Garages that repair common small cars need a replacement wheel cylinder for the rear drum brake. It turns brake-fluid pressure into equal pushes that spread the upper ends of the two shoes. One stock item must serve left and right wheels. We expect to sell 100,000 a year.

It bolts to a 2 mm backplate. Two M6 bolts enter from behind, 35 mm apart and 11.5 mm above the shoe axis. Midway between them the plate has a 16.2 mm locating hole, 10.5 mm below the axis, and a 12 mm bleeding opening, 10.5 mm above it. A flared 4.75 mm pipe with an M10 x 1 nut (ISO 4038) comes through the locating hole. The shoe axis lies 21 mm from the plate. The shoe webs are 5 mm thick with flat ends.

It works in DOT 3 or 4 fluid, road salt and lining dust, from -40 to 120 °C. It must arrive clean inside and in one piece.

We machine, form, mould, heat-treat, coat and assemble brake parts, and buy castings, forgings, profiles, bar, sheet, wire, compounds and standard hardware.

| Target | Limit |
|---|---|
| Force on each shoe at 7 MPa, before friction | 2.35 kN ± 2% |
| Proof pressure | 20 MPa, no leak or lasting change |
| Span between webs | 74 mm new, pushed back; 84 mm worn, brake off; 87 mm worn, brake on |
| Push on shoes, brake off | no slack, 25 N at most |
| Room | 22 mm above and below the axis; 43 mm from the plate |
| Bleeding | no trapped air; flow area of a 1.4 mm hole or more; 5 mm hose |
| Mass | 0.20 kg |
| Works cost | €4.00 |

The designer's answer:

## What the shoes ask for

The force fixes the bore: 2350 N / 7 MPa = 336 mm², or 20.7 mm across. The nearest inch size is 13/16 inch, 20.64 mm. It gives 334.6 mm² x 7 MPa = 2.34 kN. At proof pressure each shoe sees 334.6 x 20 = 6.7 kN.

The web span grows from 74 to 87 mm, so each side moves 6.5 mm. I allow 8 mm a side, from 72 to 88 mm over the ends. The spare millimetre a side at the inner end helps the fitter get the shoes on.

## One chamber between two pistons

| Choice | Option | Verdict |
|---|---|---|
| Layout | One bore, two opposed pistons | Chosen: one pressure gives equal forces, even with unequal travel |
| | One piston, body sliding the other way | The two plate bolts hold the body still |
| | Two single cylinders | Two inlets, but the plate admits one pipe |
| Body | Aluminium extrusion | Chosen: 40 cm³ x 2.70 = 0.11 kg |
| | Cast iron | 40 cm³ x 7.2 = 0.29 kg, over the whole mass limit |
| | Aluminium die casting | Less machining, but honing can open pores in the sealing surface |
| Pistons | Aluminium with a steel tip | Chosen |
| | All steel | Adds about 0.07 kg and takes the product to 0.24 kg |
| Outward stop | The drum | Chosen: no extra part |
| | Retaining rings in the bore | Two grooves and two rings, against the cost aim |

The body is symmetrical about its middle, so it fits either wheel with the same side up.

## A body cut from one profile

The profile is a 32 mm barrel that flares into a flat mounting block. Extruding this outline leaves only the face, boss, ends, bore and holes to machine. The boss is what remains of a rib after the face is milled back. It is 16 mm across and 8 mm high, and locates in the plate's 16.2 mm hole.

At 20 MPa the barrel's hoop stress is 20 x (32² + 20.64²) / (32² - 20.64²) = 48 MPa, against a yield of about 240. The boot grooves leave only 3.4 mm of wall, but they lie outside the seals and see no pressure.

The ports set the thinnest walls. The floor corner of the bleed port is 1.4 mm from the bore, and the bolt holes come within 2.1 mm of it. The proof test must clear both. The 35 mm bolt spacing in a 44 mm block leaves 1.5 mm from the thread's major diameter to each end of the block. That stays open: the stress at full bolt torque must be worked out, and the block lengthened if it is too high.

## Air out at the top, fluid in at the bottom

Both ports open through the mounting face, where the plate has its holes. The 3.3 mm inlet drilling meets the bottom of the bore. The 2.5 mm bleed drilling ends within 0.4 mm of the top line, where the bore is less than 0.01 mm below its highest point.

At the inner stop the pistons' 16 mm noses meet in the middle. A ring of fluid 2.3 mm deep remains round them, so both drillings stay open. The seal lips are then at least 2.1 mm from the rounded rim of the inlet drilling.

## Pistons that slide and seal

The pistons are of aluminium like the body, so their play hardly changes with temperature. It is 0.09 mm as machined and about 0.05 mm after anodising. At the outer end of the stroke 11.6 mm of full-diameter land is still in the plain bore.

A lip seal sits in a groove of each piston. An O-ring would be simpler, but it is squeezed hard all the time, and its drag would use up the light spring's push. The lips span 4.77 mm as moulded and work in 3.52 mm, a squeeze of 26%. Pressure then spreads them further.

The load leaves through a 12 mm stem. Behind its chamfered end, the weakest section is in the boot neck, which the point of the tip's socket reaches into: 2342 N / 68 mm² = 34 MPa, or 98 MPa at proof. That is with the web central. With the web 3 mm off centre, bending can add about 73 MPa in service and 208 MPa at proof. The proof figure is then 98 + 208 = 306 MPa. The body's 6061-T6 would yield at about 240, so the pistons are of 7075-T73, which yields at about 385 and keeps a fifth in hand, before heat and the neck's square corners. Those must be worked out before release, as must the edge pressure on the stem's end, which bears 132 MPa at proof even with the web central. This temper also resists cracking in salt round the pressed-in tip. A thicker neck and stem in 6061 would save on bar, but would crowd the boot's fold. Before release that pose must be tested.

A shoe web rubbing on aluminium would wear it, so a steel tip takes the contact. The tip's 12.5 mm flat holds the 5 mm web even if it sits 3 mm off centre.

## Taking up slack without moving the shoes

One spring between the pistons serves both sides. With 0.7 mm wire, 12 active coils and an 8.8 mm mean diameter, its rate is 80,000 x 0.7⁴ / (8 x 8.8³ x 12) = 0.29 N/mm. From 44 mm free it gives about 9 N at 14 mm, right in, and 4 N at 30 mm, right out. With closed, unground ends it has 14 coils and is solid at 15 wire thicknesses: 15 x 0.7 = 10.5 mm.

The boots also push and pull. Each has a nose that folds back along the stem, so it rolls more than it stretches. I estimate that a boot pulls back with about 3 N at the outer end of the stroke, which leaves little of the spring's 4 N there. With worn linings and the brake off, the piston rests 2 mm further in, where the boot should push outward slightly.

## Materials and processes at 100,000 a year

| Piece | Material | Process | What it asks of the shape |
|---|---|---|---|
| Body | Aluminium 6061-T6 | Seamless hollow extrusion, sawn, milled, turned, honed, brushed | One section along the length; coned bore mouths |
| Piston (2) | Aluminium 7075-T73 | Turned from bar, hard anodised | Land and seal groove cut in one chucking; allowance for the coat |
| Tip (2) | Steel C10C | Cold headed, knurled, zinc plated | Head about 2.1 times the shank; rounded corners |
| Seal (2) | EPDM | Compression moulded | Parting at the lip ends, off the sealing bands |
| Boot (2) | EPDM | Injection moulded | Even 1.5 mm free wall; beads that strip off the core |
| Spring | Spring steel | Coiled, stress relieved | Closed ends |
| Bleed screw | Steel C45 | Turned from hexagon bar, drilled, zinc plated | Relief behind the thread |
| Bleed cap | EPDM | Injection moulded | Small inner bead |
| Plug | LDPE | Injection moulded | Hollow, 1.2 mm wall, 1° draft |

EPDM withstands glycol brake fluid. Mineral oil swells it, so none may be used in assembly.

We buy profile, bar, wire and compounds, but no finished pieces. Bleed screws and caps are sold ready made, and buying them is still open as a cost saving. The vehicle supplies the bolts, pipe and nut.

## Boot before tip

1. Wash the body and gauge the bore.
2. Stretch a seal into each piston's groove, lips inward.
3. Push a boot over each stem into its neck, then press in the tip. If the tip went first, its 15 mm head would stretch the boot's 9.4 mm bead by 60%.
4. Wet one piston with brake fluid, slide it in and snap its boot onto the body.
5. Add the spring and the second piston from the other end.
6. Fit the bleed screw and its cap.
7. Restrain the pistons, test for leaks, and push in the plug.

## Check against the brief

| Target | Verdict |
|---|---|
| 2.35 kN ± 2% | Met: 2.34 kN |
| 20 MPa proof | To be tested: barrel at 48 MPa; piston's neck at 306 MPa with the web 3 mm off centre, against a yield of about 385; thin walls at the ports unproven |
| Web span 74 to 87 mm | Travel met: 72 to 88 mm; the web's clearance from the boots at the inner end to be tested |
| No slack, 25 N at most | To be tested with the boots' push and the seals' drag; spring alone 4 to 9 N, with thicker wire needed if drag leaves slack |
| Room | Met: 17.5 mm above, 19 mm below, 38.5 mm from the plate |
| Bleeding | To be tested: the cross hole is 1.6 mm, but fluid turns into it from a gap that is only 0.25 mm at its narrowest, round the screw's nose, which must be slimmer if a 1.4 mm hole would pass more; air in the spring recesses to be checked; the 6.5 mm nipple suits a 5 mm hose |
| Mass 0.20 kg | Met by estimate: 0.145 kg of aluminium plus about 0.025 kg for the rest |
| €4.00 | Not costed, to be added up before release; served by the extruded outline, headed tips, one body for both wheels and no retaining rings; the pistons' stronger alloy counts against it |
| Mating faces | Plate holes and bolt pattern met: 16 mm boss in 16.2, bolts 35 mm apart, 9.2 mm hexagon corners in 12; bolt torque to be tested; port to be gauged to ISO 4038 |
| Fluid, salt, dust, temperature | To be tested |
| Arrives clean and in one piece | Not shown: ports closed, but dirt inside to be measured and the packed box dropped |

The model shows the rims of both drillings sharp, as they are before brushing.

Still open:

- Nothing inside stops a piston moving outward. Pressure with the drum off will push it out, and in the box only the boots and seal drag hold it. The box needs a clip over the tips, which isn't in the model yet. The buyer must be asked about the drum as the only stop.
- The fitter must squeeze both pistons together. One pushed in alone can drag its lip over the inlet drilling. A cut lip can leak and weaken the brakes, so an abrasive brush rounds the rims of both drillings to 0.2 mm after honing. Before release, a seal that has crossed them must pass the leak test, or the rims need a larger radius.
- Near the inner stop the tip's head presses on the boot's fold. I estimate that the web then clears the rubber by only about half a millimetre. By rolling alone the fold would stand 1 mm past the web at the stop, so the boot's nose must be shortened unless its folded shape is shown to clear.
- The tips are not hardened, and the aluminium bleed seat beds in with use. Both need wear tests; case-hardened tips or a steel seat are the remedies.

design.py (build123d, millimetres) builds the pieces and their assembly, and ends with product, the parts list, where each made piece names the folder of its shop programs. Its other words: bodies: what moves as one, the first standing still; joins: how the copies of a body hold; joints: a tree, each at 0 in the pose drawn; after: joints that move first; holds_by: the pair that keeps a setting, or hand, or load; loose: taken away before the rest moves; stops: copies that meet at the end of a range; springs: their two ends; order: each copy with the way it comes from, and how far; show: about six seconds of the product at work; comes_out: pulls right out; slings: cloth or cord fast to two bodies; part_of: the larger machine; yearly: how many are made in a year; spec: the ratings, loads, sizes and flows of such a product.

FILE: design.py
from math import radians, tan

from build123d import *


# Body: the bore runs along X and the mounting face looks toward +Y. On the car, -Z is up.
BORE = 20.64  # 13/16 inch, honed to Ra 0.4
BORE_LEAD, BORE_LEAD_ANGLE = 2, 30  # the mouth is 1.3 mm wider than the seal's free lip
BARREL_D = 32
BLOCK_L = 44
BODY_L = 63  # guides the pistons up to the end of the boots' sleeves
FACE_Y = 21  # bore axis to mounting face
BLOCK_TOP = 19
BLOCK_BOTTOM = 17.5
LAND_W = 3.5
FLARE_ANGLE = 35
BOTTOM_Y, BOTTOM_ANGLE = 7, 20  # the underside is flat from here on: a full wall round bolts and bleed port
BLEND_R, LAND_R = 6, 3
COLLAR_D, COLLAR_L = 30.5, 2
GROOVE_D, GROOVE_W = 27.5, 3  # takes the boot's bead
EDGE = 0.4  # chamfer of turned and milled edges
BOSS_D, BOSS_H = 16, 8  # locates in the backplate
PORT_Z = 10.5  # axis of the boss and the inlet
SINK = 0.3  # countersink of the tapped holes
DRILL_POINT = 118
TAP_LEAD = 2  # pitches of unfinished thread below each full length
BOLT_D, BOLT_PITCH, BOLT_SPACING, BOLT_Z = 6, 1, 35, -11.5  # two M6 bolts through the backplate
BOLT_THREAD_L, BOLT_DEPTH = 9, 12.5
INLET_D, INLET_PITCH = 10, 1  # ISO 4038 port M10 x 1 for a flared 4.75 mm pipe
INLET_THREAD_L, INLET_DEPTH = 7.25, 10  # ISO 4038: full thread, and depth to the seat's rim
FEED_D, INLET_SEAT_ANGLE = 3.3, 115  # ISO 4038: inlet drilling and flare seat
BLEED_Z = -10.5  # its drilling meets the top of the bore as fitted
BLEED_D, BLEED_PITCH = 7, 1  # M7 x 1
BLEED_THREAD_L, BLEED_DEPTH = 8.5, 12
VENT_D, BLEED_SEAT_ANGLE = 2.5, 120  # bleed drilling and the screw's seat
DRILLING_END_Y = 1  # both drillings end in the bore, where a brush rounds their rims to 0.2 after honing

# Piston: along Z from its inner end
PISTON_D = BORE - 0.09  # anodising takes up 0.04 of the play
NOSE_D, NOSE_L = 16, 2.5  # the noses meet as the inner stop, with fluid all round them
FLANGE_D, FLANGE_L = 20, 1.5
SEAT_D, SEAT_W = 13.6, 5.3  # seal groove
EASE, EASE_L = 0.1, 0.6  # the land begins with a ramp, so that no edge bears on the bore
NECK_D, NECK_Z, NECK_L = 10, 24, 2  # groove for the boot's small bead, where the land ends
STEM_D, PISTON_L = 12, 34
RECESS_D, RECESS_L, RECESS_LEAD = 10, 7, 1.5  # spring seat with a coned mouth
SOCKET_D, SOCKET_L = 7, 7  # reamed for the tip; it lies in the stem, clear of the land
TRAVEL_IN, TRAVEL_OUT = 7, 1  # sold almost right out: in to the stop, out to the drum with worn linings

# Tip: along Z from the underside of its head, which bears on the piston
HEAD_D, HEAD_L = 15, 2
FLAT_D, CROWN = 12.5, 0.6  # the shoe's web bears on the flat
PIP_D, PIP_DEPTH = 1, 0.3
SHANK_D, SHANK_L = SOCKET_D + 0.1, 6  # over the straight knurl
KNURL_RISE = 0.15  # the blank is so much thinner, and only the teeth are tight in the socket
LEAD, LEAD_L = 0.3, 1
TIP_R = 0.4  # corners that the heading die fills

# Seal: along Z from its heel, as moulded
SEAL_L, HEEL_L = 4.7, 2.4
HEEL_BORE, HEEL_D = SEAT_D - 0.6, 20  # stretched onto the groove's floor, it grips the piston more firmly than the bore
LIP_OUT, LIP_IN = 0.5, 0.45  # the outer lip stands beyond the bore, the inner one inside the heel
LIP_T, VEE_W = 0.9, 1

# Spring: keeps the tips on the shoes over the whole travel; off the car the boots hold the pistons against it
SPRING_D, SPRING_WIRE, SPRING_COILS, SPRING_FREE = 9.5, 0.7, 12, 44
SPRING_L = 2 * (TRAVEL_IN + RECESS_L)

# Boot: along Z from the rim that faces the block
BOOT_D, RIM_L = 35, 1.5
SLEEVE_D, SLEEVE_L = 32.5, 8.5
WAIST_D, WAIST_Z = 23, 14
NOSE_TAPER = 0.3
BOOT_L = 16.5
RIM_R, FOLD_R = 0.8, 2.2
BOOT_WALL = 1.5  # 50 Shore A; the sleeve hugs the collar. Unvented against water: the wall gives as the air inside changes
WELL_D = STEM_D + 1  # the nose turns back in along the stem, and this fold rolls with the stroke
RIM_GRIP, GRIP = 0.7, 0.3  # a side: the large bead and the small ones are stretched 5% or more

# Bleed screw: along Z from the point where its cone meets the seat
CONE_D, CONE_TIP_D, CONE_ANGLE = 5.5, 1.5, 116  # a little sharper than the seat, so that it seals on the rim
THREAD_Z, RELIEF_Z, HEX_Z = 5, 14, 16  # seated, the thread ends short of the port's unfinished turns
RELIEF_D = 5.7
HEX_AF, HEX_L = 8, 4.5  # 8 mm spanner, 6 N m at most
THROAT_D, THROAT_L = 5, 2.5
NIPPLE_D, NIPPLE_L, NIPPLE_LEAD = 6.5, 3.5, 1.5  # for a 5 mm hose
WAY_D, CROSS_D, CROSS_Z = 2.2, 1.6, 2.2  # the cross hole pierces one wall
NIPPLE_Z = HEX_Z + HEX_L + THROAT_L
SCREW_TOP = NIPPLE_Z + NIPPLE_L

# Bleed cap: along Z from its mouth
CAP_WALL, CAP_BEAD_L = 1.3, 1.5

# Plug: along Z from the underside of its flange
PLUG_D, PLUG_H = 15.5, 3.5
PLUG_L, PLUG_WALL, PLUG_DRAFT = 6.5, 1.2, 1
PLUG_SHANK_D = INLET_D - INLET_PITCH + 0.2
RING_D, RING_W, RING_PITCH = 9.5, 1, 2  # two rings, 0.5 tight on the inlet thread's crests

# Places
AXIS_Z = BOOT_D / 2
BOOT_X = BLOCK_L / 2 + COLLAR_L
TIP_X = TRAVEL_IN + PISTON_L
BEAD_Z = TRAVEL_IN + NECK_Z - BOOT_X
LAND_Z = NOSE_L + FLANGE_L + SEAT_W
BOSS_Y = FACE_Y + BOSS_H


def point_length(d, angle=DRILL_POINT):
    """Length of a drill's point, or of another cone."""
    return d / 2 / tan(radians(angle / 2))


SEAT_Y = FACE_Y - BLEED_DEPTH - point_length(BLEED_D - BLEED_PITCH - VENT_D, BLEED_SEAT_ANGLE)


def corners(sketch, *points):
    """The sketch's vertices nearest to the points."""
    return [sketch.vertices().sort_by_distance(p)[0] for p in points]


def body_section(face_y=FACE_Y):
    """The extruded outline in (y, z): a barrel that flares into the mounting block."""
    land_y = FACE_Y - LAND_W
    drop, rise = land_y * tan(radians(FLARE_ANGLE)), BOTTOM_Y * tan(radians(BOTTOM_ANGLE))
    with BuildSketch() as section:
        Circle(BARREL_D / 2)
        Polygon((0, rise - BLOCK_BOTTOM), (BOTTOM_Y, -BLOCK_BOTTOM), (face_y, -BLOCK_BOTTOM),
                (face_y, BLOCK_TOP), (land_y, BLOCK_TOP), (0, BLOCK_TOP - drop), align=None)
        fillet(section.vertices().filter_by_position(Axis.X, 1, land_y - 1), BLEND_R)
        fillet(corners(section, (land_y, BLOCK_TOP)), LAND_R)
    return section.sketch


def port(d, pitch, thread_l, depth, floor_angle):
    """A blind, countersunk, tapped hole from the origin toward -Y."""
    core = d - pitch
    with BuildPart() as hole:
        with BuildSketch():
            Polygon((0, 0), (0, -depth - point_length(core, floor_angle)), (core / 2, -depth), (core / 2, -thread_l - TAP_LEAD * pitch),
                    (d / 2, -thread_l), (d / 2, -SINK), (d / 2 + SINK, 0), align=None)
        revolve(axis=Axis.Y)
    return hole.part


def make_body():
    inlet = port(INLET_D, INLET_PITCH, INLET_THREAD_L, INLET_DEPTH, INLET_SEAT_ANGLE)
    bleed = port(BLEED_D, BLEED_PITCH, BLEED_THREAD_L, BLEED_DEPTH, BLEED_SEAT_ANGLE)
    bolt = port(BOLT_D, BOLT_PITCH, BOLT_THREAD_L, BOLT_DEPTH, DRILL_POINT)
    section = body_section()
    end, lead = BODY_L / 2, BORE_LEAD * tan(radians(BORE_LEAD_ANGLE))
    with BuildPart() as body:
        with BuildSketch(Plane.YZ):
            add(section)
        extrude(amount=BLOCK_L / 2, both=True)
        # Turned ends with the boot grooves
        with BuildSketch() as ends:
            Rectangle(BODY_L, COLLAR_D / 2, align=(Align.CENTER, Align.MIN))
            chamfer(ends.vertices().group_by(Axis.Y)[-1], EDGE)
            with Locations(*[(side * (BOOT_X + GROOVE_W / 2), GROOVE_D / 2) for side in (1, -1)]):
                Rectangle(GROOVE_W, COLLAR_D, align=(Align.CENTER, Align.MIN), mode=Mode.SUBTRACT)
        revolve(axis=Axis.X)
        # Inlet boss
        with BuildSketch(Plane.XZ.offset(-FACE_Y)):
            with Locations((0, PORT_Z)):
                Circle(BOSS_D / 2)
        extrude(amount=-BOSS_H)
        chamfer(body.edges().group_by(Axis.Y)[-1], EDGE)
        # Bore with its lead-ins
        with BuildSketch():
            Polygon((-end, 0), (end, 0), (end, BORE / 2 + lead), (end - BORE_LEAD, BORE / 2),
                    (BORE_LEAD - end, BORE / 2), (-end, BORE / 2 + lead), align=None)
        revolve(axis=Axis.X, mode=Mode.SUBTRACT)
        # Ports and bolt holes
        with Locations((0, BOSS_Y, PORT_Z)):
            add(inlet, mode=Mode.SUBTRACT)
        with Locations((0, FACE_Y, BLEED_Z)):
            add(bleed, mode=Mode.SUBTRACT)
        with Locations(*[(side * BOLT_SPACING / 2, FACE_Y, BOLT_Z) for side in (1, -1)]):
            add(bolt, mode=Mode.SUBTRACT)
        # Drillings from the ports into the middle of the bore
        for z, d in ((PORT_Z, FEED_D), (BLEED_Z, VENT_D)):
            with BuildSketch(Plane.XY.offset(z)):
                Polygon((0, DRILLING_END_Y - point_length(d)), (d / 2, DRILLING_END_Y), (d / 2, FACE_Y), (0, FACE_Y), align=None)
            revolve(axis=Axis((0, 0, z), (0, 1, 0)), mode=Mode.SUBTRACT)
    return body.part


def make_piston():
    groove_z, stem_z = NOSE_L + FLANGE_L, NECK_Z + NECK_L
    with BuildPart() as piston:
        with BuildSketch(Plane.XZ) as half:
            Polygon((0, RECESS_L), (RECESS_D / 2, RECESS_L), (RECESS_D / 2, 0), (NOSE_D / 2, 0), (NOSE_D / 2, NOSE_L),
                    (FLANGE_D / 2, NOSE_L), (FLANGE_D / 2, groove_z), (SEAT_D / 2, groove_z), (SEAT_D / 2, LAND_Z),
                    (PISTON_D / 2 - EASE, LAND_Z), (PISTON_D / 2, LAND_Z + EASE_L), (PISTON_D / 2, NECK_Z),
                    (NECK_D / 2, NECK_Z), (NECK_D / 2, stem_z), (STEM_D / 2, stem_z), (STEM_D / 2, PISTON_L),
                    (SOCKET_D / 2, PISTON_L), (SOCKET_D / 2, PISTON_L - SOCKET_L),
                    (0, PISTON_L - SOCKET_L - point_length(SOCKET_D)), align=None)
            chamfer(corners(half, (RECESS_D / 2, 0)), RECESS_LEAD)
            chamfer(corners(half, (NOSE_D / 2, 0), (FLANGE_D / 2, NOSE_L), (PISTON_D / 2, NECK_Z),
                            (STEM_D / 2, PISTON_L), (SOCKET_D / 2, PISTON_L)), EDGE)
        revolve()
    return piston.part


def tip_section(shank_d=SHANK_D):
    """Half of the tip's section in (r, z)."""
    rounded = [(shank_d / 2, 0), (HEAD_D / 2, 0), (HEAD_D / 2, HEAD_L - CROWN)]
    with BuildSketch() as half:
        Polygon((0, -SHANK_L), (SHANK_D / 2 - LEAD, -SHANK_L), (shank_d / 2, LEAD_L - SHANK_L), *rounded,
                (FLAT_D / 2, HEAD_L), (PIP_D / 2, HEAD_L), (0, HEAD_L - PIP_DEPTH), align=None)
        fillet(corners(half, *rounded), TIP_R)
    return half.sketch


def make_tip():
    section = tip_section()
    with BuildPart() as tip:
        with BuildSketch(Plane.XZ):
            add(section)
        revolve()
    return tip.part


def make_seal():
    inner, outer = HEEL_BORE / 2 - LIP_IN, BORE / 2 + LIP_OUT
    middle = (HEEL_BORE + HEEL_D) / 4
    with BuildPart() as seal:
        with BuildSketch(Plane.XZ) as half:
            root = [(middle + VEE_W / 2, HEEL_L), (middle - VEE_W / 2, HEEL_L)]
            Polygon((HEEL_BORE / 2, 0), (HEEL_D / 2, 0), (HEEL_D / 2, HEEL_L), (outer, SEAL_L - EDGE), (outer, SEAL_L),
                    (outer - LIP_T, SEAL_L), *root, (inner + LIP_T, SEAL_L), (inner, SEAL_L), (inner, SEAL_L - EDGE),
                    (HEEL_BORE / 2, HEEL_L), align=None)
            fillet(corners(half, *root), VEE_W / 2)
        revolve()
    return seal.part


def make_spring():
    with BuildPart() as spring:
        with BuildSketch():
            Circle(SPRING_D / 2)
            Circle(SPRING_D / 2 - SPRING_WIRE, mode=Mode.SUBTRACT)
        extrude(amount=SPRING_L)
    return spring.part


def boot_wall(depth):
    """The corners (r, z) of the boot's free wall, so deep under its outer face: crease, waist, nose and the lip of the well."""
    return [(SLEEVE_D / 2 - depth, SLEEVE_L - depth / 3), (WAIST_D / 2 - depth, WAIST_Z - depth / 2),
            (WAIST_D / 2 - NOSE_TAPER - depth, BOOT_L - depth), (WELL_D / 2 + depth, BOOT_L - depth)]


def make_boot():
    outside, inside = boot_wall(0), boot_wall(BOOT_WALL)
    rim, root = (BOOT_D / 2, 0), (WELL_D / 2, BEAD_Z + NECK_L)
    bead = [(NECK_D / 2 - GRIP, BEAD_Z + NECK_L), (NECK_D / 2 - GRIP, BEAD_Z), (WELL_D / 2 + BOOT_WALL, BEAD_Z)]
    with BuildPart() as boot:
        with BuildSketch(Plane.XZ) as half:
            Polygon((GROOVE_D / 2 - RIM_GRIP, 0), rim, (BOOT_D / 2, RIM_L), *outside, root, *bead, *inside[::-1],
                    (COLLAR_D / 2, GROOVE_W), (GROOVE_D / 2 - RIM_GRIP, GROOVE_W), align=None)
            fillet(corners(half, *outside[2:]), FOLD_R)
            fillet(corners(half, *inside), FOLD_R - BOOT_WALL)
            fillet(corners(half, rim, outside[1], bead[1]), RIM_R)
            fillet(corners(half, root), (WELL_D - STEM_D) / 2)
        revolve()
    return boot.part


def screw_outline():
    """The bleed screw's turned outline in (r, z), from cone to nipple; the hexagon's corners are at the largest radius."""
    corner = HEX_AF / 3 ** 0.5
    bevel = (corner - HEX_AF / 2) * tan(radians(30))
    cone = [(d / 2, (d - VENT_D) / 2 / tan(radians(CONE_ANGLE / 2))) for d in (CONE_TIP_D, CONE_D)]
    return [*cone, (CONE_D / 2, THREAD_Z),
            (BLEED_D / 2, THREAD_Z + (BLEED_D - CONE_D) / 2), (BLEED_D / 2, RELIEF_Z), (RELIEF_D / 2, RELIEF_Z),
            (RELIEF_D / 2, HEX_Z), (corner, HEX_Z), (corner, HEX_Z + HEX_L - bevel), (HEX_AF / 2, HEX_Z + HEX_L),
            (THROAT_D / 2, HEX_Z + HEX_L), (THROAT_D / 2, NIPPLE_Z), (NIPPLE_D / 2, NIPPLE_Z),
            (NIPPLE_D / 2, SCREW_TOP - NIPPLE_LEAD), (THROAT_D / 2, SCREW_TOP)]


def make_bleed_screw():
    outline = screw_outline()
    with BuildPart() as screw:
        with BuildSketch(Plane.XZ):
            Polygon((0, outline[0][1]), *outline, (WAY_D / 2, SCREW_TOP), (WAY_D / 2, CROSS_Z),
                    (0, CROSS_Z - point_length(WAY_D)), align=None)
        revolve()
        with BuildSketch():
            RegularPolygon(HEX_AF / 2, 6, major_radius=False)
        extrude(amount=SCREW_TOP, both=True, mode=Mode.INTERSECT)
        with BuildSketch(Plane.XY.offset(CROSS_Z)):
            Polygon((0, point_length(CROSS_D)), (CROSS_D / 2, 0), (CROSS_D / 2, -CONE_D), (0, -CONE_D), align=None)
        revolve(axis=Axis((0, 0, CROSS_Z), (0, 1, 0)), mode=Mode.SUBTRACT)
    return screw.part


def make_bleed_cap():
    room, bead = NIPPLE_D / 2, THROAT_D / 2 - GRIP
    roof = CAP_BEAD_L + NIPPLE_L
    crown = (room + CAP_WALL, roof + CAP_WALL)
    with BuildPart() as cap:
        with BuildSketch(Plane.XZ) as half:
            Polygon((bead, 0), (room + CAP_WALL, 0), crown, (0, roof + CAP_WALL), (0, roof), (room, roof),
                    (room, CAP_BEAD_L), (bead, CAP_BEAD_L), align=None)
            fillet(corners(half, crown), CAP_WALL)
            chamfer(corners(half, (bead, 0)), 2 * EDGE)
        revolve()
    return cap.part


def make_plug():
    slope = tan(radians(PLUG_DRAFT))
    top = (PLUG_D / 2 - PLUG_H * slope, PLUG_H)
    root, toe = (PLUG_SHANK_D / 2, 0), (PLUG_SHANK_D / 2 - PLUG_L * slope, -PLUG_L)
    dish = (top[0] - PLUG_WALL - PLUG_H * slope, PLUG_WALL)
    throat, floor = (root[0] - PLUG_WALL, PLUG_WALL), (toe[0] - PLUG_WALL, PLUG_WALL - PLUG_L)
    with BuildPart() as plug:
        with BuildSketch(Plane.XZ) as half:
            Polygon((0, -PLUG_L), toe, root, (PLUG_D / 2, 0), top, (top[0] - PLUG_WALL, PLUG_H), dish, throat, floor,
                    (0, PLUG_WALL - PLUG_L), align=None)
            fillet(corners(half, top, root, toe, dish, throat, floor), PLUG_WALL / 2)
            with Locations(*[((RING_D - RING_W) / 2, -k * RING_PITCH) for k in (1, 2)]):
                Circle(RING_W / 2)
        revolve()
    return plug.part


def on_bore(side, x):
    """On the bore's axis, x from the middle, with Z pointing out of the right (1) or left (-1) end."""
    return Location((side * x, 0, AXIS_Z), (0, side * 90, 90))


def on_port(y, z):
    """On a port's axis, with Z pointing out of the mounting face."""
    return Location((0, y, AXIS_Z + z), (-90, 0, 0))


if __name__ == "__main__":
    piston, tip, seal, boot = make_piston(), make_tip(), make_seal(), make_boot()
    assembly = Compound(children=[
        Location((0, 0, AXIS_Z)) * make_body(),  # Body-1
        *[on_bore(side, TRAVEL_IN) * piston for side in (1, -1)],  # Piston
        *[on_bore(side, TIP_X) * tip for side in (1, -1)],  # Tip
        *[on_bore(-side, -TRAVEL_IN - LAND_Z) * seal for side in (1, -1)],  # Seal
        *[on_bore(side, BOOT_X) * boot for side in (1, -1)],  # Boot
        on_bore(1, -SPRING_L / 2) * make_spring(),  # Spring-1
        on_port(SEAT_Y, BLEED_Z) * make_bleed_screw(),  # Bleed screw-1
        on_port(SEAT_Y + NIPPLE_Z - CAP_BEAD_L, BLEED_Z) * make_bleed_cap(),  # Bleed cap-1
        on_port(BOSS_Y, PORT_Z) * make_plug(),  # Plug-1
    ])

product = {
    "name": "Brake wheel cylinder, 20.64 mm",
    "yearly": 100000,
    "part_of": "rear drum brake",
    "pieces": {
        "Body": {"folder": "body", "material": "aluminium 6061-T6", "finish": "aluminium",
                 "threads": [{"male": False, "d": d, "pitch": pitch, "from": [x, y, z], "to": [x, y - length, z]} for d, pitch, length, x, y, z in (
                     (INLET_D, INLET_PITCH, INLET_THREAD_L, 0, BOSS_Y, PORT_Z),
                     (BLEED_D, BLEED_PITCH, BLEED_THREAD_L, 0, FACE_Y, BLEED_Z),
                     *[(BOLT_D, BOLT_PITCH, BOLT_THREAD_L, side * BOLT_SPACING / 2, FACE_Y, BOLT_Z) for side in (1, -1)])]},
        "Piston": {"folder": "piston", "material": "aluminium 7075-T73", "finish": "dark grey anodised aluminium"},
        "Tip": {"folder": "tip", "material": "cold-heading steel C10C", "finish": "zinc steel"},
        "Seal": {"folder": "seal", "material": "rubber EPDM", "finish": "black rubber"},
        "Boot": {"folder": "boot", "material": "rubber EPDM", "finish": "black rubber"},
        "Spring": {"folder": "spring", "material": "spring steel", "finish": "steel"},
        "Bleed screw": {"folder": "bleed_screw", "material": "steel C45", "finish": "zinc steel",
                        "threads": [{"male": True, "d": BLEED_D, "pitch": BLEED_PITCH, "from": [0, 0, THREAD_Z], "to": [0, 0, RELIEF_Z]}]},
        "Bleed cap": {"folder": "bleed_cap", "material": "rubber EPDM", "finish": "black rubber"},
        "Plug": {"folder": "plug", "material": "LDPE", "finish": "#f5d030 plastic"},
    },
    "bodies": {
        "housing": ["Body-1"],
        "right piston": ["Piston-1", "Tip-1", "Seal-1"],
        "left piston": ["Piston-2", "Tip-2", "Seal-2"],
        "bleeder": ["Bleed screw-1", "Bleed cap-1"],
        "plug": ["Plug-1"],
    },
    "joins": [
        ["Tip-1", "Piston-1", "press"], ["Tip-2", "Piston-2", "press"],
        ["Seal-1", "Piston-1", "snap"], ["Seal-2", "Piston-2", "snap"],  # stretched over the flange into the groove
        ["Boot-1", "Body-1", "snap"], ["Boot-2", "Body-1", "snap"],
        ["Boot-1", "Piston-1", "snap"], ["Boot-2", "Piston-2", "snap"],
        ["Bleed cap-1", "Bleed screw-1", "snap"],
    ],

    "joints": [
        # Fluid moves the pistons out and the car's shoe springs move them back, until their noses meet. The 8 mm cover 3 mm of
        # lining wear at 2:1 and the stroke of applying. As in all such cylinders the drum is the outer stop
        {"name": "right", "type": "slide", "on": "housing", "moves": "right piston", "at": [0, 0, AXIS_Z], "axis": [1, 0, 0],
         "range": [-TRAVEL_IN, TRAVEL_OUT], "after": {"left": -TRAVEL_IN}, "holds_by": "load"},
        {"name": "left", "type": "slide", "on": "housing", "moves": "left piston", "at": [0, 0, AXIS_Z], "axis": [-1, 0, 0],
         "range": [-TRAVEL_IN, TRAVEL_OUT], "after": {"right": -TRAVEL_IN}, "holds_by": "load"},
        {"name": "bleed", "type": "screw", "on": "housing", "moves": "bleeder", "at": [0, SEAT_Y, AXIS_Z + BLEED_Z], "axis": [0, 1, 0],
         "pitch": BLEED_PITCH, "range": [0, 360 * BLEED_THREAD_L / BLEED_PITCH], "comes_out": True},
        {"name": "unplug", "type": "slide", "on": "housing", "moves": "plug", "at": [0, BOSS_Y, AXIS_Z + PORT_Z], "axis": [0, 1, 0],
         "range": [0, 2 * PLUG_L], "loose": True},
    ],
    "stops": [
        {"joint": "right", "at": -TRAVEL_IN, "between": ["Piston-1", "Piston-2"]},
        {"joint": "left", "at": -TRAVEL_IN, "between": ["Piston-2", "Piston-1"]},
        {"joint": "bleed", "at": 0, "between": ["Bleed screw-1", "Body-1"]},
    ],
    "slings": [["Boot-1", "housing", "right piston"], ["Boot-2", "housing", "left piston"]],
    "springs": [{"copy": "Spring-1", "from": ["left piston", [-SPRING_L / 2, 0, AXIS_Z]], "to": ["right piston", [SPRING_L / 2, 0, AXIS_Z]]}],
    "order": [
        {"put": ["Body-1"]},
        {"group": "right", "steps": [{"put": ["Piston-1"]}, {"put": ["Seal-1"], "from": [-1, 0, 0], "travel": 12},
                                     {"put": ["Boot-1"], "from": [1, 0, 0], "travel": 20}, {"put": ["Tip-1"], "from": [1, 0, 0], "travel": 10}]},
        {"put": ["@right"], "from": [1, 0, 0], "travel": 30},
        {"put": ["Spring-1"], "from": [-1, 0, 0], "travel": 45},
        {"group": "left", "steps": [{"put": ["Piston-2"]}, {"put": ["Seal-2"], "from": [1, 0, 0], "travel": 12},
                                    {"put": ["Boot-2"], "from": [-1, 0, 0], "travel": 20}, {"put": ["Tip-2"], "from": [-1, 0, 0], "travel": 10}]},
        {"put": ["@left"], "from": [-1, 0, 0], "travel": 30},
        {"put": ["Bleed screw-1"], "from": [0, 1, 0], "travel": 16},
        {"put": ["Bleed cap-1"], "from": [0, 1, 0], "travel": 8},
        {"put": ["Plug-1"], "from": [0, 1, 0], "travel": 10},
    ],
    "spec": {
        "size": [2 * (TIP_X + HEAD_L), None, None],
        "mates": [["Body-1", "M10x1"], ["Body-1", "M6"], ["Body-1", "holes 35"]],
        "loads": [{"in": "Body-1", "bar": 70}, {"on": "Tip-1", "newtons": 2340, "way": [-1, 0, 0]}, {"on": "Tip-2", "newtons": 2340, "way": [1, 0, 0]},
                  {"joint": "bleed", "newton_metres": 6}],
        "flows": [{"of": "brake fluid", "bar": 70, "in": [0, BOSS_Y - INLET_THREAD_L, AXIS_Z + PORT_Z],
                   "out": [0, SEAT_Y + NIPPLE_Z, AXIS_Z + BLEED_Z], "open": {"bleed": 360}, "shut": {"bleed": 0}, "bore": 1.5}],
    },
    "show": [
        {"move": {"unplug": 2 * PLUG_L}, "seconds": 0.7},
        {"move": {"right": -TRAVEL_IN, "left": -TRAVEL_IN, "bleed": 360}, "seconds": 1},
        {"move": {"bleed": 0}, "seconds": 0.5},
        {"move": {"right": TRAVEL_OUT, "left": TRAVEL_OUT}, "seconds": 1},
        {"move": {"right": -TRAVEL_IN, "left": -TRAVEL_IN}, "seconds": 1},
        {"move": {"right": TRAVEL_OUT, "left": TRAVEL_OUT}, "seconds": 1},
        {"move": {"right": 0, "left": 0, "unplug": 0}, "seconds": 1},
    ],
}
